Subject: Main switch for our 1600 A boards

Hello,

We build low-voltage switchboards for factories and pumping stations. We want our own main switch for them: a fixed three-pole air circuit breaker for 1600 A, up to 690 V, 50 Hz, to IEC 60947-2. Plan for 3,000 a year at a factory cost of about €1,100.

The compartment is cooled by natural draught, at up to 40 °C, so the breaker may lose 200 W at most. It must break 50 kA at 690 V and carry 50 kA for a second, stand a 12 kV impulse, open within 50 ms of a trip, and blow no hot gas toward the operator. We expect 10,000 operations.

Keep it within 400 mm wide, 450 high and 360 deep at rest, and 50 kg. It stands on four M10 floor bolts, 340 mm apart across and 150 in depth. Our busbars come from behind in two rows 95 mm apart in height. Phases are 95 mm apart, the middle one on the centre line, each with four M10 holes in a row at 20 mm. Fitters force bars into line, so allow 2 kN sideways on any terminal. The earth lug is M10.

Protection must work without any auxiliary supply. With the supply dead, one person must be able to ready and close the breaker within 20 s, using no more than 100 N, and the contacts must close equally fast whoever does it. On 230 V AC it must be ready again within 6 s. Our commands last up to 5 s: one command closes it once, a trip always wins, and tripping must work at 70% voltage. We need four changeover contacts, an alarm contact, and 20 spare wiring points at the front.

Your works has the usual machining, sheet metal, welding and assembly, with outside suppliers for mouldings, castings, forgings, powder parts, springs, heat treatment, plating, windings and electronics.

Regards,
Switchboard purchasing

## Design

**What has to happen in 50 ms**

The breaker has three jobs that pull against each other. It carries 1600 A quietly for years, it holds its contacts shut through 50 kA, and it lets go within 50 ms when a small signal asks. The first two want copper and heavy contact springs. The third wants a latch that a fingertip force can release. The dead-supply rule adds that closing and tripping energy must already be stored in the machine.

**Poles behind, mechanism in front**

The busbars fix the poles on the centre line. The casing for three poles is 304 mm wide over its flanges, so a 400 mm envelope leaves 48 mm at each side. The mechanism measures 89 mm over its plates and can't stand beside the poles. It goes in front, between the protection unit on the left and the motor drive on the right.

The pole rooms are 75 wide at 90 pitch, with 15 mm partitions. The outer terminals step 5 mm outward to meet the 95 mm busbars. At 95 throughout, the casing's flanks would run into the tie bolts, which stand 143.5 from the centre. The terminal palms are 80 wide, which leaves 15 mm of air between phases; 12 kV asks for 14. The bars have 0.6 mm of play each side in the casing, so two forced together leave 13.8 or less. The casing has grooves for phase barriers, which aren't in the model yet and must be added before release.

Two side plates of 3 mm steel carry everything down to the floor bolts. A cast iron frame with 6 mm walls would add about 3 kg and need its seats machined.

**Copper and contacts**

The upper bar is 58 × 25, or 1600/1450 = 1.1 A/mm². The lower is 50 × 25, at 1.3. The tightest place is the flexible braid: the main fingers' ten groups of straps, 48 mm² each, give 3.3 A/mm².

One solid moving contact would touch at only a few points. Ten copper fingers, 5 mm thick, each find their own seat. Six press with about 68 N and four with 52, or 616 N a pole. The current loop pushes the fingers forward, away from the fixed contact. They therefore rock on a pin near their middle, so that the push on the lower arm works against the push on the upper one. With the pin at the foot, all of it would open the contact.

The main tips are silver-nickel against silver-tin oxide, an unlike pair that resists welding. An eleventh finger, tipped with tungsten-copper, parts when the main contacts are already 3.5 mm open, so the arc burns there.

**Where the arc goes**

A horn leads the arc up into a chute with twelve steel splitters at 6 mm pitch. Gas passes a slotted baffle and cap and leaves under the hood's rear lip. A brow and a sill round each carrier screen the slot through which the drive reaches in, since that slot faces the operator.

**Energy for closing**

A closing solenoid would need no spring, but it fails with the supply, and 14 J (estimated) in 70 ms is 200 W of mechanical power. A spring does it at the same speed for everyone. It has 5 mm wire, 36 outside and nine coils, about 23.7 N/mm. It is held 26.5 mm short of its free length, which gives 630 N. Another 25.4 mm brings 1230 N, and (630 + 1230)/2 × 0.0254 = 24 J comes back. A polyurethane buffer on the spring's rod takes what closing doesn't use.

Two cams compress the spring through a lever. The motor turns at 3400 rpm through three stages of 78:12 teeth, 274.6:1, so the cams turn at 74° a second and latch at 317° after 4.3 s. A handle on the same shaft does it in six strokes through a ratchet. Three missing teeth then leave it idle.

**Letting go**

The contact and opening springs load the main shaft with an estimated 43 N·m. A latch straight on its 34 mm cranks would carry 1.3 kN. Instead a toggle just past centre holds the shaft, and its foot hangs on a link held by a roller latch. That latch rests on an 8 mm half shaft, which a button, a coil or the protection unit can turn. Once it turns, the toggle collapses whatever the closing lever does, so a trip always wins. A separate link disconnects the closing command after one closing, until the command ends.

The protection unit lives on the main current. An iron-cored transformer on each lower bar gives 1600/3200 = 0.5 A to run it. A coil without iron measures the current, since iron would saturate in a fault. Magnets hold the trip plunger against a 23 N spring, and a 24 V pulse from the unit's store frees it. The electronics only release energy; they don't supply the stroke.

The closing and shunt coils are short-time rated, which keeps them small and suits 5 s commands. Their conical poles raise the pull at full gap, where low voltage hurts most. With the closing coil's winding, the shunt coil would pull 35 N at full voltage but only 17 at 70%, just what tripping needs, and less when warm. It therefore has a winding of its own in thicker wire: 4400 turns of 0.21 mm take 1.2 A, which makes 5280 ampere-turns instead of 3700. The closing coil carries a thermal fuse, since a command that sticks would heat it by 3 K a second until it burned.

**How 3,000 a year shapes the pieces**

The cost aim decides the tooling. Side plates, mechanism plates and cranks occur a few times in a breaker, so they are laser cut, and press tools pay best on what repeats: 90,000 main fingers, 108,000 splitters and 141,000 terminal tags a year. The casing is two compression mouldings in SMC for all three poles, not six pole shells. It splits through the carriers' pivots, so these simply lie in. It needs draft, slides for the side holes and pressed-in brass inserts. The carriers and chutes are BMC, which stands the arc's heat.

Terminals are milled from drawn copper bar and silvered. One lower outer terminal serves both sides, turned over. Cams, ratchets and latches are fine-blanked and case-hardened; shafts are turned, and some are ground.

**Bought parts**

We buy the motor, limit switch, needle bearings, bushes, braids, magnets, thermal fuse, fasteners and an M12 oil damper. The damper is rated at 12 J and takes an estimated 8.6 J at the end of opening. Rubber alone would throw much of that back and let the contacts rebound.

**Wiring points**

Forty-seven screw terminals at 10 mm pitch would make a row 470 mm long, so they stand in two rows on the hood. Twenty-four are used.

**Order of assembly**

Transformers, terminals and clamps go into the rear casing, then the moving poles and their braids. The front casing closes over them, and the chutes drop in from above. The mechanism is built on its right plate, with the closing spring already caged on its rod, and bolts on from the front. Bearing caps, pole pins and damper follow, then handle and coils. Side plates, motor drive, auxiliary switch and protection unit come next; hood and terminal strip are last.

**Check against the brief**

- **Size:** met, at 362 wide, 396 high and 318 deep at rest, against 400, 450 and 360. In use the handle swings about 180 mm in front of the feet, so the door must be open.
- **Guarding the mechanism:** missed while someone charges by hand. The door must guard it in service, but has to be open for the handle. Before release the breaker must get a fixed front cover that the handle works through, which the model doesn't have. Still to be worked out are a slot that keeps fingers out as the handle swings, openings for buttons, flags and trip unit, the fixings, and room for the wires in front of the gearbox, all within the 42 mm of depth that are left.
- **Mass:** 42 kg estimated, within 50; to be weighed.
- **Floor bolts, busbars, earth lug:** met. The foot slots take 336 to 344 mm for the 340 asked, and stand 150 apart in depth. Rows and phases are 95 apart, with four 10.5 mm holes at 20 in each palm. On the short earth stud, a lug up to 3 mm thick takes the place of one washer.
- **2 kN sideways:** the bars see under 6 MPa at their clamp grooves. The casing's openings take the reaction, about 2.9 kN at an upper bar's rear edge and up to 2 × 37.5/13.5 = 5.6 kN at a lower one, whose opening bears over only 13.5 mm. The moulding's strength there is to be worked out, then tested.
- **200 W:** 170 W estimated; to be tested, together with the temperature rise at 1600 A in a compartment at 40 °C.
- **IEC 60947-2, 50 kA breaking and withstand, 12 kV, gas direction:** to be tested, with the phase barriers fitted. The gas leaves at the rear, so the compartment needs free space there; the breaking test must show how much, and the buyer has yet to agree to it.
- **Opening in 50 ms:** 30 ms estimated; to be tested.
- **Ready in 6 s:** 4.3 s at the motor's rated speed; to be timed under load.
- **By hand:** six strokes and a push on the button have 20/7 = 2.9 s each. The effort is estimated at 65 N; to be measured.
- **Closing speed, one closing a command, trip wins:** the speed is met, as every closing releases the same 24 J. The layout provides the other two, which are to be tried with both commands held on.
- **5 s commands:** met, with a limit. A command must end within 10 s, which warms the closing coil by 30 K. If one sticks, the 130 °C fuse on the winding's sleeve cuts the coil off for good, and only the button then closes the breaker. The fuse lags behind the winding, so it is to be tested with the command held on.
- **Tripping at 70% voltage:** 24 N estimated with a warm coil, against 17 needed. At 70 °C copper resists 1.2 times as much as when cold, which leaves 5280 × 0.7/1.2 = 3080 ampere-turns. As 3700 pull 35 N, these pull 35 × (3080/3700)² = 24. To be tested warm and at 70%.
- **Protection without a supply:** provided; the actuator's magnetic hold is to be measured.
- **10,000 operations:** to be tested, above all on buffer and damper.
- **Contacts and spare points:** met, with four changeovers, an alarm and 23 spare for the 20 asked.
- **Cost:** not costed; parts, work and tooling have to be added up against €1,100 before release. Laser-cut plates, shared mouldings, repeated pieces and standard bought units serve it.

design.py (build123d, millimetres) builds the pieces and their assembly, and ends with product, the parts list, where each made piece names the folder of its shop programs. Its other words: bodies: what moves as one, the first standing still; joins: how the copies of a body hold; joints: a tree, each at 0 in the pose drawn; stops: copies that meet at the end of a range; loops: pins that close a linkage; couples: gears, screws, belts and cables; followers: pushed along until they touch; springs: their two ends; order: each copy with the way it comes from, and how far; show: about six seconds of the product at work; stands: false if it is held, hung or bolted down; mounted: what a wall, door or bench holds; slings: cloth or cord fast to two bodies; part_of: the larger machine; yearly: how many are made in a year; spec: the ratings, loads, sizes and flows of such a product; drives: what moves each axis; harnesses: wires and cables with their ends, holds and runs, cut to length; fills: oil, gas, sand, potting or vacuum in a vessel, not drawn. Part 1 of 8:

FILE: design.py
"""Fixed three-pole air circuit breaker, 1600 A in a 2000 A frame: open, spring discharged."""

import functools
import math

from build123d import *


# Datum: x = 0 in the middle, y = 0 at the front edge of the feet, z = 0 under them.
# A pair of numbers in the mechanism is (y, z); its angles turn about +x, from +y toward +z.

# ---------------------------------------------------------------- fits
RUN, PRESS = 0.05, 0.03  # off a running shaft, onto a pressed one
LIGHT_PRESS = 0.02  # into brittle plastics, and off the N7 seat of a dowel or drawn cup
END_PLAY = 0.2
KNURL = 0.12  # raised on a knurled seat
RIVET_PLAY, KEY_PLAY, TENON_PLAY = 0.1, 0.15, 0.2  # in the holes of riveted spigots, of shafts with flats and of tenons
BACKLASH = 0.06
COVE = 0.5  # in the inside corners of hardened shafts
DRAFT = 0.5
LEAN = math.tan(math.radians(DRAFT))
CUT = Mode.SUBTRACT
SIDES = (-1, 1)


def polar(r, angle, centre=(0, 0)):
    return centre[0] + r * math.cos(math.radians(angle)), centre[1] + r * math.sin(math.radians(angle))


def heading(a, b):
    return math.degrees(math.atan2(b[1] - a[1], b[0] - a[0]))


def seen_from(origin, point):
    return point[0] - origin[0], point[1] - origin[1]


def swung(point, centre, angle):
    return polar(math.dist(centre, point), heading(centre, point) + angle, centre)


def meet(a, ra, b, rb, hand):
    """The point ra from a and rb from b, left (1) or right (-1) of the line from a to b."""
    d = math.dist(a, b)
    return polar(ra, heading(a, b) + hand * math.degrees(math.acos((ra**2 + d**2 - rb**2) / (2 * ra * d))), a)


def turn_between(centre, a, b):
    return (heading(centre, b) - heading(centre, a) + 180) % 360 - 180


def wide(size, middle=0):
    return middle - size / 2, middle + size / 2


def inset(pair, by):
    return pair[0] + by, pair[1] - by


# ---------------------------------------------------------------- frame and hood
WIDTH, HEIGHT = 362, 395
PLATE = 3  # side, mechanism and gearbox plates; also their bend radius
SIDE_X = 155
SIDE_IN = SIDE_X - PLATE
FOOT_LENGTH = 205
FOOT_HOLE, FOOT_BOLT_X, FOOT_SLOT_X, FOOT_HOLES_Y = 12, 168, 172, (13, 163)  # slots take bolts 336 to 344 apart
EARTH_STUD = (30, 118)
BONDING_STUD, HOOD_BOND, HOOD_STUD = (104, 16), (205, 352), (-85, 205)  # inside, for the earth straps: on the side plates and under the hood
HOOD_T, HOOD_X, HOOD_Y, HOOD_SKIRT = 1.5, 159, (43, 240), 330
HOOD_RIVETS = [(s * 135, y) for s in SIDES for y in (63, 220)]

# ---------------------------------------------------------------- pole casing
POLE_PITCH, PALM_PITCH = 90, 95  # the outer poles' palms are set outward
POLES = (-POLE_PITCH, 0, POLE_PITCH)
PARTITIONS = (-POLE_PITCH / 2, POLE_PITCH / 2)
CASE_X, CASE_Z = 136.5, (30, 318)
CASE_FRONT, CASE_WALL, CASE_SPLIT, CASE_FLANGE, CASE_BACK = 70, 78, 146, 196, 226
CAVITY, CAVITY_Y, CAVITY_FLOOR = 75, (85, 175), 97
EAR_FRONT, SIDE_FRAME_Y, EAR_BACK, EARS_Z = 62, 96, 210, (60, 293)
RAIL_Y, RAIL_Z, RAIL_L = 180, (48.5, 66.5), 196
RAIL_SEAT_Z, RAIL_TOE_Y, RAIL_SCREW_Y = RAIL_Z[0] + PLATE, 153, 162  # the rail's foot lies in a rebate under the casing, and is bolted from below
CASE_SHELF, COOLING_SLOTS = 264, [x + k * 17 for x in POLES for k in (-1, 0, 1)]
COOLING_SLOT = (5, (RAIL_Y + 1, 208), 6)  # width, y, depth: they are blind, with 4 of wall to the pole rooms' coring, so that arc gas leaves by the chutes only
COOLING_RISER = (9, 1.2)  # each slot runs on up the wall: height, depth
TIE_X, TIE_Z, EAR_SCREW_Z = 143.5, (79, 266), 307
TIES, TIE_SEAT_Y = [(s * TIE_X, z) for s in SIDES for z in TIE_Z], CASE_FRONT + 1.6
FLANGE_HOLES_Z = (45, *TIE_Z, EAR_SCREW_Z)
PARTITION_SCREW_Y, PARTITION_SCREW_Z = CASE_WALL + 0.5, (145, 256)
SIDE_SCREWS, SMALL_SIDE_SCREWS = [(86, 60), (116, 169), (131, 285), (168, 66), (206, 193)], [(86, 243), (182, 207), (206, 219)]  # M6, M4
SIDE_BOSSES = SIDE_SCREWS + SMALL_SIDE_SCREWS
SIDE_FRAME_BACK, SIDE_FRAME_Z, SIDE_FRAME_BEVEL = 222, (102, 245), 18
SIDE_POCKET = ((200, 218), (201, 212))  # cored from the side, between two bosses
INSERTS = {6: (8, 10), 4: (5.6, 8)}  # thread: outside, length
INSERT_ROOM = 1.5  # under an insert, for the screw's tip
TONGUE_X, TONGUE_W, TONGUES_Z = 131.7, 3, ((40, 148), (172, 276))  # they locate the halves and stop arc gas
LAP, LAP_W, LAP_WEB, LAP_Z, LAP_NECK = 11, 10, 2.8, (90, 282), 18  # the partitions interlock: 14 of creepage to a casing screw, 37 from pole to pole
CRANK_SLOT, GAS_SILL_Z, GAS_GAP = (24, (156, 204)), (149, 153), 1.2  # a sill and a brow close round the carrier and keep arc gas from the crank's slot
LEAD_Y, LEAD_Z, LEAD_WINDOW = {"Transformer": 191, "Sensor": 183}, 76, (-105, 62)  # the transformers' leads run under the pole rooms

# ---------------------------------------------------------------- current path, as it stands when closed
UPPER_Z, LOWER_Z = 225, 130
BAR_T, UPPER_W, LOWER_W, UPPER_FRONT, LOWER_FRONT = 25, 58, 50, 160, 154
PALM_W, PALM_Y = 80, (236, 262)
PALM_HOLE, PALM_HOLE_PITCH, PALM_HOLE_Y = 10.5, 20, 250  # four holes for M10 bolts or lugs
PALM_FILLET, PALM_CORNER, KNURL_PITCH, KNURL_DEPTH = 5.2, 0.5, 4, 0.2
CLAMP_W, CLAMP_T, CLAMP_REACH, CLAMP_LIP, CLAMP_SCREW = 57, 2, 35, 8, (18, 26.5)
BRAID_T, SHOE_T, SHOE_H, SHOE_SCREW_X, SHOE_HOLE, SHOE_THREAD = 4.8, 12, 28, 14, 9, 20
BRAID_LAYERS, BRAID_BOW, BRAID_GAP = 3, 9, 0.6  # straps of 16 mm2 on each finger, 3.3 A/mm2, still slack when closed
CT_Y, CT_SIZE, CT_NOTCH, CT_LID_T = (174, 206), (73, 48), (9, 19.5), 0.5
CT_CORE, CT_BUILD, SENSOR_FORMER, SENSOR_BUILD = (4.3, 14.3), 2.8, (18.1, 26.1), 1  # depths in the case: the supply's iron core, and the air-cored measuring coil
CARRIER_PIVOT, CARRIER_PIN, FINGER_PIN = (CASE_SPLIT, 160), (110, 204), (144, 202)  # the fingers rock about their middle, so that a fault current presses them on
CARRIER_IN, CARRIER_OUT, CARRIER_FRONT, CARRIER_FLOOR, CARRIER_THROAT = 29.1, 36.3, -28, -18, 24  # about its pivot
CARRIER_Z, CARRIER_APRON, CARRIER_SEATS = (-9, 77), 4, (-13, 63)
TRUNNION, FINGER_PIN_D, FINGER_SHIM = 12, 8, (14, 8, 0.25)  # shims DIN 988 keep the fingers at the pitch of their springs
BUFFER_X, BUFFER_Y, BUFFER_Z, BUFFER_D, BUFFER_GRIP = 24, (82, 88), 203, 14, 0.4  # the open carrier lies on them
BUFFERS = [(x + s * BUFFER_X, BUFFER_Z) for x in POLES for s in SIDES]
FINGER_T, FINGER_PITCH, FINGER_BACK, FINGER_TAIL = 5, 5.3, 140, ((134.5, 184), (153.5, 184))
FINGER_WIPE, ARC_WIPE = 7.5, 11  # degrees; the arcing finger parts when the main contacts are 3.5 open
FINGER_SLOTS = range(-5, 6)  # the middle one takes the arcing finger
MAIN_SLOTS = [k for k in FINGER_SLOTS if k]
FINGER_SPRING_Z, FINGER_SPRING_L = (227.5, 232), 22
CONTACT_Y, CONTACT_Z, TIP_T = 157, 224, 2
HORN_T, HORN_W, HORN_TOP, HORN_SCREW_Y, HORN_THREAD, HORN_PAD = 3, (20, 14), 264, 170.5, 11, (14, 11, 3)
HORN_SCREWS = [(s * 5, HORN_SCREW_Y) for s in SIDES]
ARC_Z = UPPER_Z + BAR_T / 2 + 2 * HORN_T + HORN_PAD[1] / 2
CHUTE_W, CHUTE_Y, CHUTE_Z = 73, (85.2, 173.6), (246, CASE_Z[1])
SPLITTER_T, SPLITTER_W, SPLITTER_Z = 2, 66, (252, 300)
SPLITTERS_Y = [97 + 6 * k for k in range(12)]
RUNNERS = ((92, 258), (168, 266))  # y, foot
CHUTE_SCREW_Y, CAP_W, CAP_T, CAP_LIP, BAFFLE_T, BARRIER_T = 77.5, 83, 8, 5, 6, 1.5

# ---------------------------------------------------------------- main shaft
MAIN, MAIN_D, MAIN_SWING, MAIN_X = (50, 190), 20, 50, (-126, 147)
MAIN_PLAY, MAIN_SLOT_PLAY = 0.3, 1.6  # the shaft, straightened to 0.1 after welding, runs in the casing's four saddles only: the mechanism's plates stand clear of it
MAIN_OVERRUN = 3  # degrees past shut, as the toggle goes through its centre
HUB_R = 13.5
CRANK_R, CRANK_T, LINK_T, LINK_PIN = 34, 4, 8, 8
FORK_IN = LINK_T / 2 + END_PLAY
FORK_OUT = FORK_IN + CRANK_T
CRANK_OPEN, CRANK_SHUT = polar(CRANK_R, -MAIN_SWING, MAIN), polar(CRANK_R, 0, MAIN)
POLE_LINK = math.dist(CRANK_SHUT, CARRIER_PIN)
CARRIER_PIN_OPEN = meet(CRANK_OPEN, POLE_LINK, CARRIER_PIVOT, math.dist(CARRIER_PIVOT, CARRIER_PIN), 1)
CARRIER_SWING = turn_between(CARRIER_PIVOT, CARRIER_PIN, CARRIER_PIN_OPEN)
SADDLE_X, SADDLE_Y, SADDLE_W, SADDLE_SCREW, SADDLE_CAP_T = 116, 64, 14, 20, 8.5
ARM_R, FLAG_ARM_ANGLE, FLAG_ARM_X = 26, 190, -27.5
SPRING_ARM_R, SPRING_ARM_ANGLE = 21, -62  # the opening springs hold the poles open with 2.3 N m
# An oil damper takes the 8.6 J of an opening in the shaft's last 24 degrees, so that the poles don't rebound. Its nuts set it 1 short of its own end.
DAMPER_ARM_R, DAMPER_ARM_ANGLE, DAMPER_NOSE_R = 22, -27, 4
DAMPER, DAMPER_BODY, DAMPER_ROD, DAMPER_CAP, DAMPER_NUT = (72.3, 69.5), (12, 50), 3.5, (10, 5), (14, 4)  # (x, y); diameters or across flats, and lengths
DAMPER_STROKE, DAMPER_SPARE, DAMPER_LUG = 9, 1, ((61, 83), (137, 149), 59)  # the casing's lug: x, z, its front
DAMPER_TOP = polar(DAMPER_ARM_R, DAMPER_ARM_ANGLE, MAIN)[1] - DAMPER_NOSE_R - DAMPER_CAP[1] - DAMPER_SPARE
# The middle pole's pin is pushed in along a channel in the casing. A keeper follows it, and can be screwed down only with the pin home; further round, the crank slot's wall keeps the pin in.
PIN_CHANNEL, MIDDLE_PIN_HEAD = (140, 20), 2.8
KEEPER_T, KEEPER_W, KEEPER_Y, KEEPER_SCREWS = 2, 16, 74, [(44, 150), (56, 150)]
AUX_CAM_X, AUX_CAM_R, AUX_LIFT = 104.5, 14, 5
INTERLOCK_R, INTERLOCK_ANGLE = 51, 79

# ---------------------------------------------------------------- stored-energy mechanism
MECH_IN, MECH_FRONT, MECH_TOP = 41.5, -42, 221.5
MECH_OUT = MECH_IN + PLATE
MECH_SCREW_X, MECH_SCREW_Z = 56, (56, 127, 224)
SHELF_T, SHELF_SCREW, MECH_EAR_TOP, SHELF_EAR_Z = 2, (22, 212), 231, 238
SHELF_TOP = MECH_TOP + SHELF_T
LOWER_SPACER, UPPER_SPACER = (-33, 48), (-29, 146)
STUD_D, STUD_L, STUD_SPIGOT, STUD_GROOVE = 6, 13, 5, 9.5
STUD_CLIP, STUD_CLIP_W = 4, 0.75  # groove for a clip DIN 6799 4, or a spring's loop
STUD_NECK = STUD_GROOVE + STUD_CLIP_W / 2
POST_D, POST_L, POST_SPIGOT, POST_NECK, POST_FOOT = 11, 16, 8, (6, 2.2), (18, 2.2)
CAM, CAM_LOW, CAM_HIGH, CAM_X, CAM_T = (6, 96), 16.5, 28, 27.2, 6
CAM_EASE = 0.35  # the cam rises so much faster at first, and slower at last, to even the motor's torque
CAM_RELIEF = 3  # the discharged lever hangs on the spring's buffer, and its rollers never land on the cams
CHARGED = 317  # the cam's turn at which the closing latch holds it: the spring then urges it with twice its friction
RATCHET_TEETH, RATCHET_R, RATCHET_ROOT, RATCHET_T, RATCHET_X = 18, 19, 15.5, 5, 47.8
RATCHET_LEAD, RATCHET_GAP = 13.5, (2, 3, 4)  # the sixth stroke ends between the cam's crest and its latch; then these missing teeth leave the handle idle
HOLD_ROOT, HOLD_RAKE, HOLD_PHASE = 13.5, 3, 131  # the holding pawl's pin sinks behind an undercut face, whose push draws it in
LEVER, LEVER_IN, LEVER_T, LEVER_SPACER, LEVER_BROW = (-28, 82), 19, 5, (-24, 128), (-14, 141)
LEVER_HUB_R, LEVER_CROSS_PIN = 13.5, (-29, 62)
BOSS_IN, BOSS_SEAT, BOSS_COLLAR, BOSS_BARREL, BOSS_NECK = 17.5, 16, (22, 2.8), (16.5, 11.7), 13  # a boss is pressed through each lever plate
LEVER_OVERRUN, FOLLOWER_NECK = 3.2, (9, 8)  # degrees that the lever may run on into its buffer; its follower shaft is necked to clear the holding ratchet
ROLLER_R, ROLLER_ARM, ROLLER_X = 10, 46, 24.5
ROLLER = meet(LEVER, ROLLER_ARM, CAM, CAM_LOW + ROLLER_R, -1)
LEVER_SWING = turn_between(LEVER, ROLLER, meet(LEVER, ROLLER_ARM, CAM, CAM_HIGH + ROLLER_R, -1))
SPRING_PIN, SPRING_ROLLER_R, SPRING_FOOT, SPRING_HEAD_T = (47, 124), 8, (51, 18), 4
SPRING_TOP = SPRING_PIN[1] - SPRING_ROLLER_R - SPRING_HEAD_T
SPRING_STROKE = SPRING_PIN[1] - swung(SPRING_PIN, LEVER, LEVER_SWING)[1]
SPRING_BASE_T, SPRING_BASE_W, SPRING_BASE_TENON, SPRING_BASE_HOLE = 10, 46, 16, 25
# The spring is caged on its guide. The rod's eye goes round the lever's pin, between the two rollers, and its piston ends the closing stroke on a buffer in the sleeve
SPRING_PIN_D, SPRING_PIN_SPIGOT = 12, 10
SPRING_ROD_D, SPRING_ROD_THREAD, SPRING_EYE = 10, (8, 16), (36, 14, 7)  # the eye: across, thick, its bridge
EYE_SLOT_R = SPRING_PIN_D / 2 + 0.2
EYE_SLOT = [(y - SPRING_FOOT[0], SPRING_HEAD_T + SPRING_ROLLER_R) for y in (SPRING_PIN[0] - 2.6, LEVER[0] + round(math.dist(LEVER, SPRING_PIN)))]
SLEEVE_L, SLEEVE_BORE, SLEEVE_GUIDE, SLEEVE_FLANGE, CLOSING_BUFFER, PISTON_T = 66, 21, 14, (30, 3), (19, 10.2, 26), 4  # the buffer, 1.9 kN/mm, stops a closing's spare 10 J in 3.5 of the rod's 4.1 of overrun
PISTON_Z = SPRING_FOOT[1] + SLEEVE_L - SLEEVE_GUIDE - CLOSING_BUFFER[2]
OPENING_ANCHOR, OPENING_X = (48, 80), 31
# The toggle: latch link, toggle plates and drive link. Its knee stands just past centre when closed
HATCHET, HATCHET_BORE, HATCHET_ARM, TOGGLE, TOGGLE_SPACER, KNEE_R = (6, 178), 14, 31, 28, 15.5, 9
DRIVE_LINK, DRIVE_ANGLE = 36.8, -91  # as closing starts, the link's thrust passes 10 from the main shaft's axis: five times its friction arm
TOGGLE_FOOT_SET = polar(HATCHET_ARM, -80, HATCHET)
DRIVE_OPEN, DRIVE_SHUT = polar(ARM_R, DRIVE_ANGLE, MAIN), polar(ARM_R, DRIVE_ANGLE + MAIN_SWING, MAIN)
KNEE_SHUT = meet(TOGGLE_FOOT_SET, TOGGLE, DRIVE_SHUT, DRIVE_LINK, 1)
KNEE_SET = meet(TOGGLE_FOOT_SET, TOGGLE, DRIVE_OPEN, DRIVE_LINK, -1)
KNEE = polar(DRIVE_LINK, 207.3, DRIVE_OPEN)  # tripped, its rollers on the striker
TOGGLE_FOOT = meet(HATCHET, HATCHET_ARM, KNEE, TOGGLE, -1)
HATCHET_SWING = turn_between(HATCHET, TOGGLE_FOOT, TOGGLE_FOOT_SET)
STRIKER_SLOPE, STRIKER_T, STRIKER_L, STRIKER_TENON = 32, 5.8, 32, 18  # ground from 6 plate
STRIKER = polar(KNEE_R + STRIKER_T / 2, STRIKER_SLOPE - 90, polar(12, STRIKER_SLOPE, KNEE))
KICKER, KICKER_D, KICKER_COLLAR = (20.8, 168.2), 7, (8, 9.5)  # its collar meets the knee's roller
KNUCKLE, TOGGLE_ENDS = (7.5, 4.5), (7.5, 6.5)  # the stop pin in the drive link, from the knee; the toggle plate's radii at foot and knee
# Latches and half shafts
LATCH, LATCH_T, LATCH_ROLLER_R, SECTOR_R = (-26, 184), 2, 4, 17.9
LATCH_SHAFT_D, LATCH_SHAFT_X = 12, 25  # the hardened shaft's thick middle
LATCH_ROLLER = polar(18, 110, HATCHET)  # in its recess
LATCH_ROLLER_UP = meet(LATCH, math.dist(LATCH, LATCH_ROLLER), HATCHET, SECTOR_R + LATCH_ROLLER_R, 1)
LATCH_LIFT = turn_between(LATCH, LATCH_ROLLER, LATCH_ROLLER_UP)
LATCH_SPRING_PIN, LATCH_SPRING_NECK, HANGER_EYE, HANGER_W, HANGER_HOLE = (-35, 164), 4, (-36, 188), 4.6, 2.2
CLOSE_SHAFT, TRIP_SHAFT, HALF_SHAFT_D, RELEASE_TURN = (-2, 212), (50, 212), 8, 20
BUTTON_Y, BUTTON_STOP_X, BUTTON_STOP_Z, BUTTON_SWING, WEB_T = (MECH_FRONT + 1.3, MECH_FRONT + 4.5), 33, 212.5, 13, 3
CLOSE_LATCH_X, CLOSE_LATCH_T, CLOSE_LATCH_STUD = 34, 4, (8, 160)
STOP_PIN_HELD, STOP_PIN_SHANK = polar(18, 30, CAM), 6
STOP_PIN = swung(STOP_PIN_HELD, CAM, -CHARGED)
OPEN_LEVER_X, OPEN_SWING, RELEASE_W, RELEASE_SEAT, RELEASE_FOOT = -15, 5, 8, (10, -5), 8
PEG_D, PEG_SPIGOT, PEG_LINK_T = 4, 3, 2  # shoulder rivets, and the links that turn on them
BITE_SCREW, BITE_PIN = (-37, 39), (3, 1.8, 18)  # a steel pin in the trip shaft rests under a set screw in the shelf, which sets the latch's bite to 0.7 to 1
NOTCH_FLOOR = -0.4  # past a half shaft's middle
CLOSE_NOTCH, TRIP_NOTCH = (-90 - RELEASE_TURN, CLOSE_LATCH_X - 1, CLOSE_LATCH_X + CLOSE_LATCH_T + 1), (heading(TRIP_SHAFT, LATCH) - RELEASE_TURN, *wide(2 * (FORK_IN + LATCH_T + 1)))  # way, from, to
HOLD_TOOTH, HOLD_SPRING_PIN, HOLD_SPACER = polar(20, 135.2, CAM), (-38.5, 79), (-24, 104)
HOLD_BLOCK_T, HOLD_BLOCK_R, HOLD_BLOCK_SEAT, HOLD_HEEL = 8, 14, 16, ((-41, 77), 9)
# Flags
FLAG, FLAG_R, FLAG_FACET, FLAG_X, FLAG_WEB, FLAG_RIB, FLAG_HUB = (-15, 162), 29, 32, (9.5, 41), 32.2, 1.5, 11
FLAG_PEG, FLAG_GUIDE, FLAG_LINK_END, FLAG_SPRING_PIN, FLAG_ANCHOR = (-26, 168), (-32, 118), (-37, 109), (-38, 109), (-37.5, 64)
FLAG_LINK_X = FLAG_WEB + WEB_T + END_PLAY
# The flag link's feeler rides on a disc that turns with the cam, and drops into its notch only once the cam is past its crest
FLAG_DISC_X, FLAG_DISC_T, FLAG_DISC_R, FLAG_NOTCH_R, FEELER_D, FEELER_ANGLE = 38.8, 1.5, 28, 21, 3, 100
FEELER = polar(FLAG_DISC_R + FEELER_D / 2, FEELER_ANGLE, CAM)
FLAG_PEG_DOWN = swung(FLAG_PEG, FLAG, FLAG_FACET)
FLAG_DROP = FLAG_PEG[1] - FLAG_PEG_DOWN[1]
FLAG_FINGER, FLAG_LUG_D = 2.4, 3.6  # the link's finger lies between the flag's peg and its lug
# Handle
HANDLE_X, HANDLE_T, HANDLE_SWING, HANDLE_TAIL = 55.4, 5, 68, -50
GRIP_X, GRIP_FRONT, GRIP_BACK, GRIP_Z, GRIP_PINS = (52, 72), -45, -21, (91, 276), [(-36, 150), (-36.5, 255)]
PAWL_PIVOT, PAWL_TOOTH_ANGLE, PAWL_TAIL, PAWL_ANCHOR = polar(27, 75, CAM), 125, (15, 135), (-14, 138)
PAWL_RAKE = 2  # degrees of the wheel that a tooth's tip overhangs its root: the load draws the pawl in
PAWL_LIFT = -6.8  # as it lies on a tooth's back
PAWL_TAIL_UP = swung(PAWL_TAIL, PAWL_PIVOT, PAWL_LIFT)
HANDLE_PIN, HANDLE_ANCHOR = polar(28, HANDLE_TAIL, CAM), (30, 26)
HANDLE_TAIL_W, HANDLE_STOP_R = 10, 26
HANDLE_STOPS = [polar(HANDLE_STOP_R, HANDLE_TAIL + turn + way * math.degrees(math.asin((HANDLE_TAIL_W + POST_D) / 2 / HANDLE_STOP_R)), CAM) for turn, way in ((0, -1), (HANDLE_SWING, 1))]

# ---------------------------------------------------------------- motor drive
GEAR_IN_X, GEAR_OUT_X, GEAR_TOP = 86, 138, 219
GEAR_SPACERS = [(-35, 44), (-35, 126), (52, 56)]
GEAR_SCREWS, GEAR_SCREW_HOLE, SUNK_HEAD = [(12, 62), (55, 88), (34, 146)], 4.5, 9  # M4, countersunk
MOTOR, MOTOR_X, MOTOR_EAR = (3, 171), 127, 40
PINION_TEETH, WHEEL_TEETH, FINE, COARSE, SHIFT = 12, 78, 0.8, 1, 0.4  # three stages of 6.5
STAGE = WHEEL_TEETH / PINION_TEETH
SECOND = polar(COARSE * (PINION_TEETH + WHEEL_TEETH) / 2, 27, CAM)
FIRST = meet(MOTOR, FINE * (PINION_TEETH + WHEEL_TEETH) / 2, SECOND, FINE * (PINION_TEETH + WHEEL_TEETH) / 2, -1)
OUTPUT_X, SECOND_WHEEL_X, FIRST_WHEEL_X, WHEEL_T, OUTPUT_T = 104.5, 125, 130.5, 5, 7
COUPLING_X, CLUTCH_X, LIMIT_CAM_X, LIMIT_PIN_X = 74, OUTPUT_X - 3.8, 91.7, 98
RACE_D, HUB_BUSH, WHEEL_SEAT, HUB_FLANGE = 20, (23, 20, 15), 32, (36, 1)  # the output wheel's hub runs on its shaft in a bronze bush
CAM_PLATE_X, CAM_PLATE_T, CAM_PLATE_R, CAM_PLATE_STEPS = OUTPUT_X + OUTPUT_T + HUB_FLANGE[1], 2, (33, 37, 40), (100, 172, 225)  # its radii: base, step, lobes; the angles at which its rim steps
FIRST_BUSH = (5, 7, 4, 11, 1)
# A ratchet on that hub draws a hook pawl on the shaft's arm. Just past the cam's crest a fixed post lifts the pawl out, and the motor runs down free
MOTOR_RATCHET, MOTOR_RATCHET_SEAT, MOTOR_RATCHET_X, PAWL_ARM_X, PAWL_ARM_FLATS = (24, 19, 21.5), (30, 27), CAM_PLATE_X + CAM_PLATE_T, 120.5, (RACE_D, 15)
HOOK_ANGLE, LIFTER_D = 55, 8
MOTOR_PAWL_PIVOT, MOTOR_PAWL_TAIL, MOTOR_PAWL_PIN, MOTOR_PAWL_ANCHOR = (polar(r, HOOK_ANGLE + turn, CAM) for r, turn in ((29.5, -51), (35.5, -74), (25, -3), (17.5, 43)))
LIFTER = polar(39.7, heading(CAM, MOTOR_PAWL_TAIL) + CHARGED + 1, CAM)
RACE_BUSH, OUTPUT_BUSH = (RACE_D, 23, 7, 30, 1.5), (14, 16, 6, 22, 1)  # bore, outside, length, flange
LIMIT_AT, LIMIT_ANGLE, LIMIT_X = (-24.6, 83.6), -45, 90
COUPLING_SLOT, COUPLING_DEPTH, COUPLING_D, OLDHAM_X = 6, 5.8, 25, COUPLING_X - 9  # an Oldham disc takes up 1 mm between the two shafts
# the cam shaft's flats for cams, handle ratchet and coupling: diameter, across, from, to
CAM_FLATS = ((18, 15, -CAM_X - CAM_T, CAM_X + CAM_T), (14 - RUN, 12, RATCHET_X, RATCHET_X + RATCHET_T), (12 - RUN, COUPLING_SLOT - KEY_PLAY, OLDHAM_X - 1, OLDHAM_X + 5.5))

# ---------------------------------------------------------------- closing and shunt coils
COIL_X, COIL_SIZE, COIL_STROKE, COIL_GAP = 25, (44, 42, 56), 5.5, 0.3
COILS_Y = (CLOSE_SHAFT[0] - 14, TRIP_SHAFT[0] - 14)
COIL_SCREWS = [(-14.4, -15.5), (14.4, 15.5)]
COIL_STANDOFF, COIL_BOLT_L = (7, 6, 5.5), 60  # standoffs, riveted in the shelf, stand in the cases' corners and take 8 of each bolt
PLUNGER_D, PLUNGER_NOSE, PLUNGER_TIP = 4, 1.5, TRIP_SHAFT[1] + WEB_T + COIL_GAP
COIL_WALL, YOKE_W, BOBBIN_ROOT, WINDING_R = 1.5, 22, 0.5, 16.2
POLE_CONE, COIL_POCKET = 2.5, (7.5, 11.5)  # the poles' 90 degree cones give the pull at full gap; the spring's pocket
POLE_RING_L = 8  # under the yoke: the plunger stays in it through its whole stroke
BOBBIN_L = COIL_SIZE[2] - 6 - POLE_RING_L
BOBBIN_FOOT, BOBBIN_FLANGE, COIL_SLEEVE = 2.2, 1.5, (33.3, 32.6, BOBBIN_L + 3)  # the bobbin's foot and an insulating sleeve keep 3.7 of air between the turns and any steel
WINDING_Z = (2 + BOBBIN_FOOT + BOBBIN_FLANGE, 2 + BOBBIN_L - BOBBIN_FLANGE)
COIL_FUSE, COIL_FUSE_ANGLE = (4, 11), 132  # the closing coil's thermal fuse lies on its sleeve, in a corner of the case that has no bolt
COIL_SPRING_Z, COIL_SPRING_L = 20 - COIL_POCKET[1], COIL_POCKET[1] - POLE_CONE + COIL_STROKE
RAMP_SLOPE = 30  # on the close button, under the closing coil's plunger
SHELF_PINS = [(-8.5, -18), (-33, 14)]  # they locate the releases that may be added

# ---------------------------------------------------------------- anti-pump link
# It hangs on the close button and pushes the closing lever's peg. The main shaft as it closes, or the trip shaft, turns it down off the peg,
# and it can't rise again until coil and button have let go: one command closes the breaker once.
PUMP_HINGE, PUMP_PEG, PUMP_HORN, PUMP_TAB, PUMP_TAB_Z = (-32, 206), (-7, 199.5), (24.5, 34.5), (21, 31), 189
PUMP_X = COIL_X - WEB_T / 2 - END_PLAY - PEG_LINK_T
CLOSE_LEVER_X = PUMP_X - END_PLAY - WEB_T
PUMP_ARM_X, PUMP_ARM_ANGLE, PUMP_SPRING_X, PUMP_EYE, PUMP_EYE_D = 15, 141, 10.9, 24.5, 3

# ---------------------------------------------------------------- auxiliary switch
AUX_X, AUX_Z, AUX_H, DECK_T = 102, GEAR_TOP + 2, 77, 14.5
DECKS_Y = [18 + k * DECK_T for k in range(3)]
AUX_LEVELS, AUX_SLOPE, AUX_MID = (19, 35, 51, 67), 35, (DECK_T - 2) / 2
AUX_KNEE, AUX_LEG, AUX_W, AUX_T, AUX_SCREW_AT = 16.5, 12.5, 7.4, 1.5, 8
SLIDER_W, SLIDER_HEAD, SLIDER_STEM, SLIDER_WEB, TAPPET_Z, TAPPET_FOOT_X, AUX_SPRING_SEAT = 9, 12, 7, 2.8, (0.3, 3), (3.2, 6.4), 15
RIVET_X, RIVET_D, RIVET_H, RIVET_HOLE = 8.5, 3, 0.8, 1.6  # silver contact rivets
BRIDGE_T, BRIDGE_PEG, BRIDGE_WIPE, BRIDGE_TRAVEL = 0.8, (3, 0.4), 1.5, 2.8  # the switch may stand 1 high or low on the cam, and still wipes without going solid
AUX_TIES = [(s * x, z) for s in SIDES for x, z in ((12.5, 7), (15.5, 58.5))]
AUX_FOOT_X, AUX_FOOT_END, AUX_FOOT_T = 32.5, 36.5, 7
BRACKET_SCREWS = [(115, 1), (115, -28)]

# ---------------------------------------------------------------- trip unit
TRIP_X, TRIP_Y, TRIP_Z, TRIP_WALL = (-139, -50), (0, 33.5), (28, 257), 2.5
FASCIA_TOP, FASCIA_LEFT, FASCIA_BACK = 308, -130, TRIP_Y[0] + TRIP_WALL  # the front plate stands above the box
FASCIA_HOLES, FASCIA_HOLE, FASCIA_NOTCH_X = [(-116.5, 286), (-66, 286)], (8, 10), (-67, -60.5)
NOSE_X, NOSE_Y, NOSE_Z, NOSE_RISE = (-124, -67.5), -48, (38.5, 246.5), 7.5
NOSE_MID = sum(NOSE_X) / 2
TRIP_EARS, TRIP_FOOT_SCREW = [(-142.5, 278), (-47, 302)], (-55, 34)
PILLAR_L, PILLAR_THREAD = 60, 8  # behind the ears
CASE_SCREWS, CASE_BOSS_Y = [(-131, 36), (-131, 245), (-58, 245)], 11
DISPLAY_Z, DISPLAY_SIZE = 183.5, (41, 16)
KEY, KEYS = 8, [(NOSE_MID + (k - 1.5) * 9.8, z) for z in (84, 72) for k in range(4)]
CLEAR_KEY, KEY_TRAVEL, KEY_TIP = (-79.5, 147.5), 0.5, 2.25  # the key's flange lands on the board once its switch has clicked, and the switch's dome returns it
LAMP_ROWS = [[(NOSE_MID + k * 9, 196) for k in range(-2, 3)], [(NOSE_MID + (k - 1.5) * 11, 170) for k in range(4)] + [(-76, 138 - 6.5 * k) for k in range(4)],
             [(-107, 148), (-101.5, 132), (-93, 120), (-113, 120), (-85, 110), (-103, 110)]]  # phases; units and states; the trip curve
LAMPS = [lamp for row in LAMP_ROWS for lamp in row]
FLAP_W, FLAP_HINGE, FLAP_FOOT, FLAP_TOP, FLAP_T, FLAP_EYE_R = 47, (NOSE_Y - 2.6, 56), 3.5, 105, 1.6, 2.3
SEAL_LUG, SEAL_LUG_SIZE, SEAL_WINDOW_W, SEAL_GRIP = (-82, NOSE_Y - 5.5, 98), (3.5, 6), 14, 0.08  # the middle of the sealing wire's hole
HINGE_LUG, KEY_FLANGE = (FLAP_W / 2 - 6.3, FLAP_W / 2 - 2.3), KEY + 3
BOARD_T, DISPLAY_BOARD_Y, POWER_BOARD_Y = 1.6, -40, 26.9
DISPLAY_SCREWS = [(NOSE_MID + s * 19, z) for s in SIDES for z in (52, 102, 160, 228)]
POWER_SCREWS = [(x, z) for x in (-126, -64) for z in (52, 168)]
DISPLAY_BOARD, POWER_BOARD, BOARD_CORNER, BOARD_HOLE = ((NOSE_MID - 24, NOSE_MID + 24), (45, 238)), ((-132, -58), (46, 174)), 2, 3.2
SOCKET, SOCKET_Y, SOCKET_H, SOCKET_PITCH, SOCKET_SCREWS = (-94, 273), 50, 26, 3.5, [(-120, 240), (-68, 240)]
SOCKET_FIXINGS = [(s * 10, -3) for s in SIDES]
SUPPLY_WINDOW, SUPPLY_TIE_Z, RESET_GUARD_Z = (-110, 226), 208, 189.5
POWER_PLUGS, DISPLAY_PLUG = {"supply": (-80, 168), "actuator": (-68, 101), "link": (-112, 118)}, (-90, 140)  # their first pins
SUPPLY_NETS = ["L", "N", "ALARM_COM", "ALARM_NO", "ALARM_NC"]
CT_LEADS = [(coil, phase, end) for phase in "CBA" for end in (1, 2) for coil in LEAD_Y]  # in the order of their plug's pins
CT_NETS = [f"CT_{phase}{end}" if coil == "Transformer" else f"SENSE_{phase}" if end == 1 else "V_MID" for coil, phase, end in CT_LEADS]
LINK_NETS = ["+5V", "GND", "V_STORE", "I_A", "I_B", "I_C", "TRIP", "ALARM"]
ACTUATOR, ACTUATOR_H, ACTUATOR_STROKE = (-78, 24.5, 208), 37, 9
ACTUATOR_T, ACTUATOR_TENON, ACTUATOR_SCREWS = 2, 6, [(0, 5.3), (4, 27)]  # the screws' tips lie clear of magnets and winding
ACTUATOR_POLE, ACTUATOR_CORE_D, ARMATURE = 19, 7.4, (10, 6)  # the pole face's height; the square armature's side and length
ARMATURE_Z = ACTUATOR_POLE - ARMATURE[1]
# The armature carries two magnets, like poles inward, which run 1 clear of the frame's legs and hold it on the core with 41 N against the spring's 23.
# 310 ampere-turns free it. The coil, 800 turns of 25 ohm, is switched straight across the 24 V store: the pulse peaks at 0.7 A, or 540 ampere-turns, and leaves 4 N of hold.
MAGNET = (3, 10, 5)
ACTUATOR_FLANGE, ACTUATOR_TUBE, ACTUATOR_CHEEK, ACTUATOR_BORE = 17.6, 11.9, 1.2, (4.2, 10.3)  # the bobbin
ACTUATOR_STOP, ACTUATOR_RAILS = ARMATURE_Z - ACTUATOR_STROKE, (ARMATURE[0] / 2 + 0.3, 7)  # the armature runs between two rails of the bobbin and lands on its foot
ACTUATOR_COIL_Z = inset((ACTUATOR_POLE + 0.3, ACTUATOR_H - ACTUATOR_T), ACTUATOR_CHEEK)
ACTUATOR_SPRING_L = ACTUATOR_H - ACTUATOR_T - ACTUATOR_POLE
ARMATURE_BORE, PLUNGER_GUIDE = 3.5, (3, 31)  # the plunger's thin end and its top: it runs in the core, so the plunger is guided over 22 even when fired
TRIP_PIN_X = ACTUATOR[0] + 4
TRIP_PINS_X = (COIL_X, OPEN_LEVER_X, TRIP_PIN_X)
# As the actuator fires, the reset lever's pad comes out through its window; pushed in again, it lifts the armature back onto its core.
RESET_X, RESET_WINDOW, RESET_HOOD = -94.5, ((-103, -86), (257, 283)), ((-107, -82), 286.5)
RESET_PIVOT, RESET_PEG, RESET_PAD_Y, RESET_PAD_Z = (27, 253.5), (10.5, 254), 4.5, (274.5, 281)
PLUNGER_PIN = (ACTUATOR[1], 204)
PLUNGER_PIN_FIRED = (PLUNGER_PIN[0], PLUNGER_PIN[1] - ACTUATOR_STROKE)
RESET_PEG_FIRED = meet(RESET_PIVOT, math.dist(RESET_PIVOT, RESET_PEG), PLUNGER_PIN_FIRED, math.dist(RESET_PEG, PLUNGER_PIN), -1)
RESET_SWING = turn_between(RESET_PIVOT, RESET_PEG, RESET_PEG_FIRED)
RESET_LINK_SWING = heading(RESET_PEG_FIRED, PLUNGER_PIN_FIRED) - heading(RESET_PEG, PLUNGER_PIN) - RESET_SWING
RESET_T, RESET_W, RESET_BRACKET_W, RESET_BRACKET_Z = 1.2, 10, 13, (249, 281)  # lever and bracket are channels, one inside the other
RESET_PIN_D, RESET_BORE, RESET_SCREWS = 3, 3.2, [(RESET_X, z) for z in (263, 276)]
RESET_LINK_X, RESET_LINK_HOLE = RESET_X + 1, 2.2
PIN_GUIDE_X, PIN_GUIDE_Y, PIN_GUIDE_Z = (-97, -94.6), PLUNGER_PIN[0] - 1.2, (193, 207)

# ---------------------------------------------------------------- control terminal strip
STRIP_PITCH, STRIP_FACE, STRIP_BACK, STRIP_OUTLET, STRIP_SCREW = 10, 17.5, HOOD_Y[0] - 0.5, 247, (130, 378)
STRIP_ROWS = ((23, 35.5, 382), (24, 26.5, 366.5))  # ways, the pockets' floor, the screws' height
STRIP_WAYS = [((k - (n - 1) / 2) * STRIP_PITCH, y, z) for n, y, z in STRIP_ROWS for k in range(n)]
STRIP_WALL, POCKET_W, POCKET_FOOT, TAG_W, TAG_T, TAG_TOP = 2.5, 8.6, 5, 8.1, 1, 6.5
# Each tag slides down behind two ribs. Its tail snaps through the pocket's foot and hangs free in the hollow back, with a solder eye 7 below the nylon
TAG_RIB, TAG_PLAY, TAG_WALL = (0.75, 1.2), 0.06, 3.8
TAIL_W, TAIL_BARB, TAIL_EYE, TAIL_EYE_D = 3.6, 0.3, 14.5, 1.5
CLEAT_W, CLEAT_NECK, CLEAT_Y, CLEAT_Z = 8, (4, 4), (23, 25.5), 333  # each bundle is tied round the neck of a cleat as it leaves
CLEATS_X = {"supply": -111, "alarm": -95, "outlet": 50, "signals": 76, "commons": 112}
COLLAR_H, TAG_COLLAR_H = 1.3, 1  # drawn from contacts and tags, for their M3 threads

# ---------------------------------------------------------------- springs: wire, outside, active coils, free length
SPRINGS = {
    "Closing spring": (5, 36, 9, 120.5), "Opening spring": (2, 12, 31, 82), "Finger spring": (0.9, 4.8, 14, 24.3),
    "Reset spring": (0.7, 7.6, 15, 24.4), "Latch spring": (1.2, 6.8, 8, 21.6), "Closing latch spring": (0.7, 7.8, 26, 32.5), "Anti-pump spring": (0.5, 7.4, 18, 23),
    "Holding spring": (0.7, 7.8, 56, 53.5), "Flag spring": (0.5, 6.4, 36, 30), "Release spring": (0.4, 4.8, 11, 19),
    "Handle spring": (1.1, 9, 27, 45), "Pawl spring": (0.5, 6.2, 24, 23.5), "Motor pawl spring": (0.4, 4.2, 24, 17.5), "Coil spring": (0.5, 7, 6, 19),
    "Auxiliary spring": (0.8, 11.5, 3.5, 20.5), "Bridge spring": (0.35, 4, 5, 9.5), "Actuator spring": (0.9, 9.6, 12, 43),
}


def span(name, x, a, da, b, db, slant=0):
    """The two ends of a spring in the plane x, hooked round pins of diameter da and db."""
    wire = SPRINGS[name][0]
    return (x + slant, *polar((da + wire) / 2, heading(b, a), a)), (x, *polar((db + wire) / 2, heading(a, b), b))


HOLDING_X, HOLDING_NECK, RESET_SPRING_X, CLOSE_SPRING_X, SPACER_GROOVE = 12, 2.6, LINK_T / 2 + STUD_NECK, 28.2, 4.5
HATCHET_STUD, SPRING_ARM_STUD = polar(13, 153, HATCHET), polar(SPRING_ARM_R, SPRING_ARM_ANGLE, MAIN)
OPENING_SPANS = [span("Opening spring", s * OPENING_X, SPRING_ARM_STUD, STUD_D, OPENING_ANCHOR, POST_NECK[0]) for s in SIDES]
RESET_SPANS = [span("Reset spring", s * RESET_SPRING_X, HATCHET_STUD, STUD_CLIP, UPPER_SPACER, SPACER_GROOVE) for s in SIDES]
LATCH_SPAN = span("Latch spring", 0, LATCH_SPRING_PIN, LATCH_SPRING_NECK, HANGER_EYE, 0.5 - HANGER_HOLE)  # inside the hanger's eye
CLOSE_LATCH_SPAN = span("Closing latch spring", CLOSE_SPRING_X, CLOSE_LATCH_STUD, STUD_D, UPPER_SPACER, SPACER_GROOVE)
HOLDING_SPANS = [span("Holding spring", s * HOLDING_X, HOLD_SPRING_PIN, HOLDING_NECK, UPPER_SPACER, SPACER_GROOVE) for s in SIDES]
FLAG_SPAN = span("Flag spring", MECH_IN - STUD_NECK, FLAG_SPRING_PIN, 5, FLAG_ANCHOR, STUD_CLIP)
PUMP_SPAN = span("Anti-pump spring", PUMP_SPRING_X, (PUMP_EYE - PUMP_EYE_D / 2, PUMP_TAB_Z - PEG_LINK_T / 2), 0, CLOSE_SHAFT, SPACER_GROOVE)
HANDLE_SPAN = span("Handle spring", RATCHET_X + 2.6, HANDLE_PIN, 5, HANDLE_ANCHOR, STUD_D)
PAWL_SPAN = span("Pawl spring", RATCHET_X + 3.6, PAWL_TAIL_UP, 2, PAWL_ANCHOR, 5, slant=2)
MOTOR_PAWL_SPAN = span("Motor pawl spring", PAWL_ARM_X - 0.6, MOTOR_PAWL_PIN, 2, MOTOR_PAWL_ANCHOR, 2)
CLOSING_SPAN = [(0, SPRING_FOOT[0], z) for z in (SPRING_FOOT[1], SPRING_TOP)]

# ---------------------------------------------------------------- units as sold
MICROSWITCH_LEVER_L = 27.8  # body length
MICROSWITCH_LEVER_H = 15.9  # body height
MICROSWITCH_LEVER_T = 10.3  # body thickness
MICROSWITCH_LEVER_HOLE = 3.1  # mounting holes
MICROSWITCH_LEVER_HX = 22.2  # holes' distance along the body
MICROSWITCH_LEVER_HY = 10.3  # holes' distance across the body
MICROSWITCH_LEVER_PLUNGER = 6.3  # plunger's place along the body, from its middle
MICROSWITCH_LEVER_FREE = 10.75  # plunger's top above the body's middle, free
MICROSWITCH_LEVER_TAB = 4.8  # width of the push-on terminals
MICROSWITCH_LEVER_TAB_T = 0.5  # terminals' thickness
MICROSWITCH_LEVER_TAB_L = 8  # terminals' length
MICROSWITCH_LEVER_HINGE = -11.5  # lever's hinge along the body, from its middle
MICROSWITCH_LEVER_TILT = 6.89  # lever's slope when free

MICROSWITCH_LEVER_LEVER = 25  # lever's length from its hinge to its tip or to the roller's axis
MICROSWITCH_LEVER_ROLLER = 4.8  # roller's diameter, 0 for a plain lever
NEEDLE_BEARING_BORE = 10  # shaft diameter, inside the needles
NEEDLE_BEARING_OD = 14  # outside diameter, once pressed in
NEEDLE_BEARING_L = 10  # width
NEEDLE_BEARING_NEEDLE = 1.5  # needle diameter
NEEDLE_BEARING_N = 18  # needles
NEEDLE_BEARING_WALL = 0.5  # cup wall
BLIND_RIVET_D = 3.2  # body diameter
BLIND_RIVET_GRIP = 4.5  # stack that it is set in
BLIND_RIVET_HEAD = 6.7  # head diameter
BLIND_RIVET_RIM = 0.45  # thickness of the head's rim, over the sheet
BLIND_RIVET_CROWN = 1.3  # height of the head over the sheet
BLIND_RIVET_SINK = 0.0  # depth of the 120 degree countersink, 0 for a dome head
BLIND_RIVET_BULB = 4.6  # diameter of the set blind end
BLIND_RIVET_MANDREL = 2  # mandrel diameter


# ================================================================ sketch and feature helpers
def closed(arcs):
    """A face from corners given as (start, middle, end) of an arc, or one point, joined by lines."""
    edges = []
    for arc, following in zip(arcs, arcs[1:] + arcs[:1]):
        if len(arc) == 3:
            edges.append(Edge.make_three_point_arc(*arc))
        if math.dist(arc[-1], following[0]) > 1e-6:
            edges.append(Edge.make_line(arc[-1], following[0]))
    face = Face(Wire(edges))
    return face if face.normal_at().Z > 0 else closed([arc[::-1] for arc in arcs[::-1]])


def belt(*nodes):
    """The outline that runs anticlockwise round (centre, radius) nodes; a negative radius is a hollow."""
    normals = [heading(a, b) - math.degrees(math.acos((ra - rb) / math.dist(a, b))) for (a, ra), (b, rb) in zip(nodes, nodes[1:] + nodes[:1])]
    arcs = []
    for k, (centre, r) in enumerate(nodes):
        sweep = (normals[k] - normals[k - 1]) % 360 - (360 if r < 0 else 0)
        arcs.append([polar(r, normals[k - 1] + sweep * f, centre) for f in (0, 0.5, 1)] if r else [centre])
    return closed(arcs)


def rounded(*corners):
    """A polygon of (u, v) or (u, v, radius) corners."""
    arcs = []
    for k, corner in enumerate(corners):
        point, r = corner[:2], sum(corner[2:])
        come, go = heading(corners[k - 1], point), heading(point, corners[(k + 1) % len(corners)])
        bend = (go - come + 180) % 360 - 180
        start = polar(-r * math.tan(math.radians(abs(bend) / 2)), come, point)
        inward = come + math.copysign(90, bend)
        arcs.append([polar(-r, inward + bend * f, polar(r, inward, start)) for f in (0, 0.5, 1)] if r else [point])
    return closed(arcs)


def folded(t, r, *points):
    """The section of a sheet t thick whose middle runs through the points, with bends of inside radius r."""
    ways = [heading(a, b) for a, b in zip(points, points[1:])]
    faces = []
    for hand in SIDES:
        line = []
        for point, come, go in zip(points, ways[:1] + ways, ways + ways[-1:]):
            bend = (go - come + 180) % 360 - 180
            line.append((*polar(hand * t / 2 / math.cos(math.radians(bend / 2)), come + bend / 2 + 90, point), (r + t * (hand * bend < 0)) * bool(bend)))
        faces.append(line)
    return rounded(*faces[0], *faces[1][::-1])


def mirrored(*half):
    """Corners of an outline that is symmetric about u = 0, from those of its right half."""
    return [*half, *[(-c[0], *c[1:]) for c in half[::-1]]]


def rect(us, vs, r=0):
    return rounded((us[0], vs[0], r), (us[1], vs[0], r), (us[1], vs[1], r), (us[0], vs[1], r))


def handed(s, a, b):
    return s * a, s * b


def about(pivot):
    """Sketch in the breaker's (y, z), with the piece's origin on its pivot."""
    return Locations((-pivot[0], -pivot[1]))


def holes(d, *centres):
    with Locations(*centres):
        Circle(d / 2, mode=CUT)


def prism(axis, faces, start, end, draft=0, mode=Mode.ADD):
    """Extrudes sections along x (drawn in y, z), y (x, z) or z (x, y); with draft they narrow toward the end."""
    plane = {"x": Plane.YZ.offset(start), "y": Plane.XZ.offset(-start), "z": Plane.XY.offset(start)}[axis]
    length = (start - end) if axis == "y" else (end - start)
    solids = []
    for face in faces if isinstance(faces, list) else [faces]:
        solid = Solid.extrude_taper(face, (0, 0, abs(length)), draft) if draft else Solid.extrude(face, (0, 0, abs(length)))
        solids.append((solid if length > 0 else solid.mirror(Plane.XY)).moved(plane.location))
    add(solids, mode=mode)


def parted(axis, faces, parting, *ends, draft=DRAFT):
    """A moulded feature that narrows both ways from the parting."""
    for end in ends:
        prism(axis, faces, parting, end, draft)


def discs(d, *centres):
    return [Face(Wire.make_circle(d / 2, Plane((*centre, 0)))) for centre in centres]


def turned(start, *steps, bore=0, lead=0.3):
    """Revolves (diameter, length) steps about z from start, with a lead-in at both ends."""
    points, z = [], start
    for d, length in steps:
        points += [(d / 2, z), (d / 2, z + length)]
        z += length
    (first, _), (last, _) = points[0], points[-1]
    if lead:
        points = [(first - lead, start), (first, start + lead), *points[1:-1], (last, z - lead), (last - lead, z)]
    revolve(Plane.XZ * rounded((bore / 2, start), *points, (bore / 2, z)), Axis.Z)


def ring(outside, bore, length, lead=0):
    with BuildPart() as part:
        turned(0, (outside, length), bore=bore, lead=lead)
    return part.part


def two_flats(d, across):
    half = math.sqrt(d**2 - across**2) / 2
    return closed([[(s * half, -s * across / 2), (s * d / 2, 0), (s * half, s * across / 2)] for s in SIDES])


def gear(module, teeth, shift):
    """Involute teeth of 20 degrees, the first on +x."""
    pitch = module * teeth / 2
    base, root, tip = pitch * math.cos(math.radians(20)), pitch + module * (shift - 1.25), pitch + module * (shift + 1)
    involute = lambda r: math.tan(math.acos(base / r)) - math.acos(base / r)
    thick = module * (math.pi / 2 + 2 * shift * math.tan(math.radians(20))) - BACKLASH
    half = lambda r: math.degrees(thick / 2 / pitch + involute(pitch) - involute(max(r, base)))
    low = max(root, base)
    arcs = []
    for k in range(teeth):
        rise, fall = ([polar(r, 360 * k / teeth + s * half(r)) for r in (root, low, (low + tip) / 2, tip)] for s in SIDES)
        arcs += [rise[:1], rise[1:], fall[:0:-1], fall[:1]]
    return closed(arcs)


def coil_spring(name, length):
    wire, outside = SPRINGS[name][:2]
    return ring(outside, outside - 2 * wire, length)


def hooked_spring(name, ends):
    """The coils as a tube, and a loop at each end. It ends in the middle of each loop's wire, where its length is measured."""
    (wire, outside, *_), length = SPRINGS[name], math.dist(*ends)
    r = (outside - wire) / 2
    with BuildPart() as spring:
        with BuildSketch(Plane.XZ):
            add([*discs(outside, (0, r), (0, length - r)), rect(wide(wire / 2, r), (r, length - r))])
            holes(outside - 2 * wire, (0, r), (0, length - r))
            add(rect(wide(2 * outside), (0, length)), mode=Mode.INTERSECT)
        extrude(amount=wire / 2, both=True)
        turned(2 * r, (outside, length - 4 * r), bore=outside - 2 * wire, lead=0)
    return spring.part
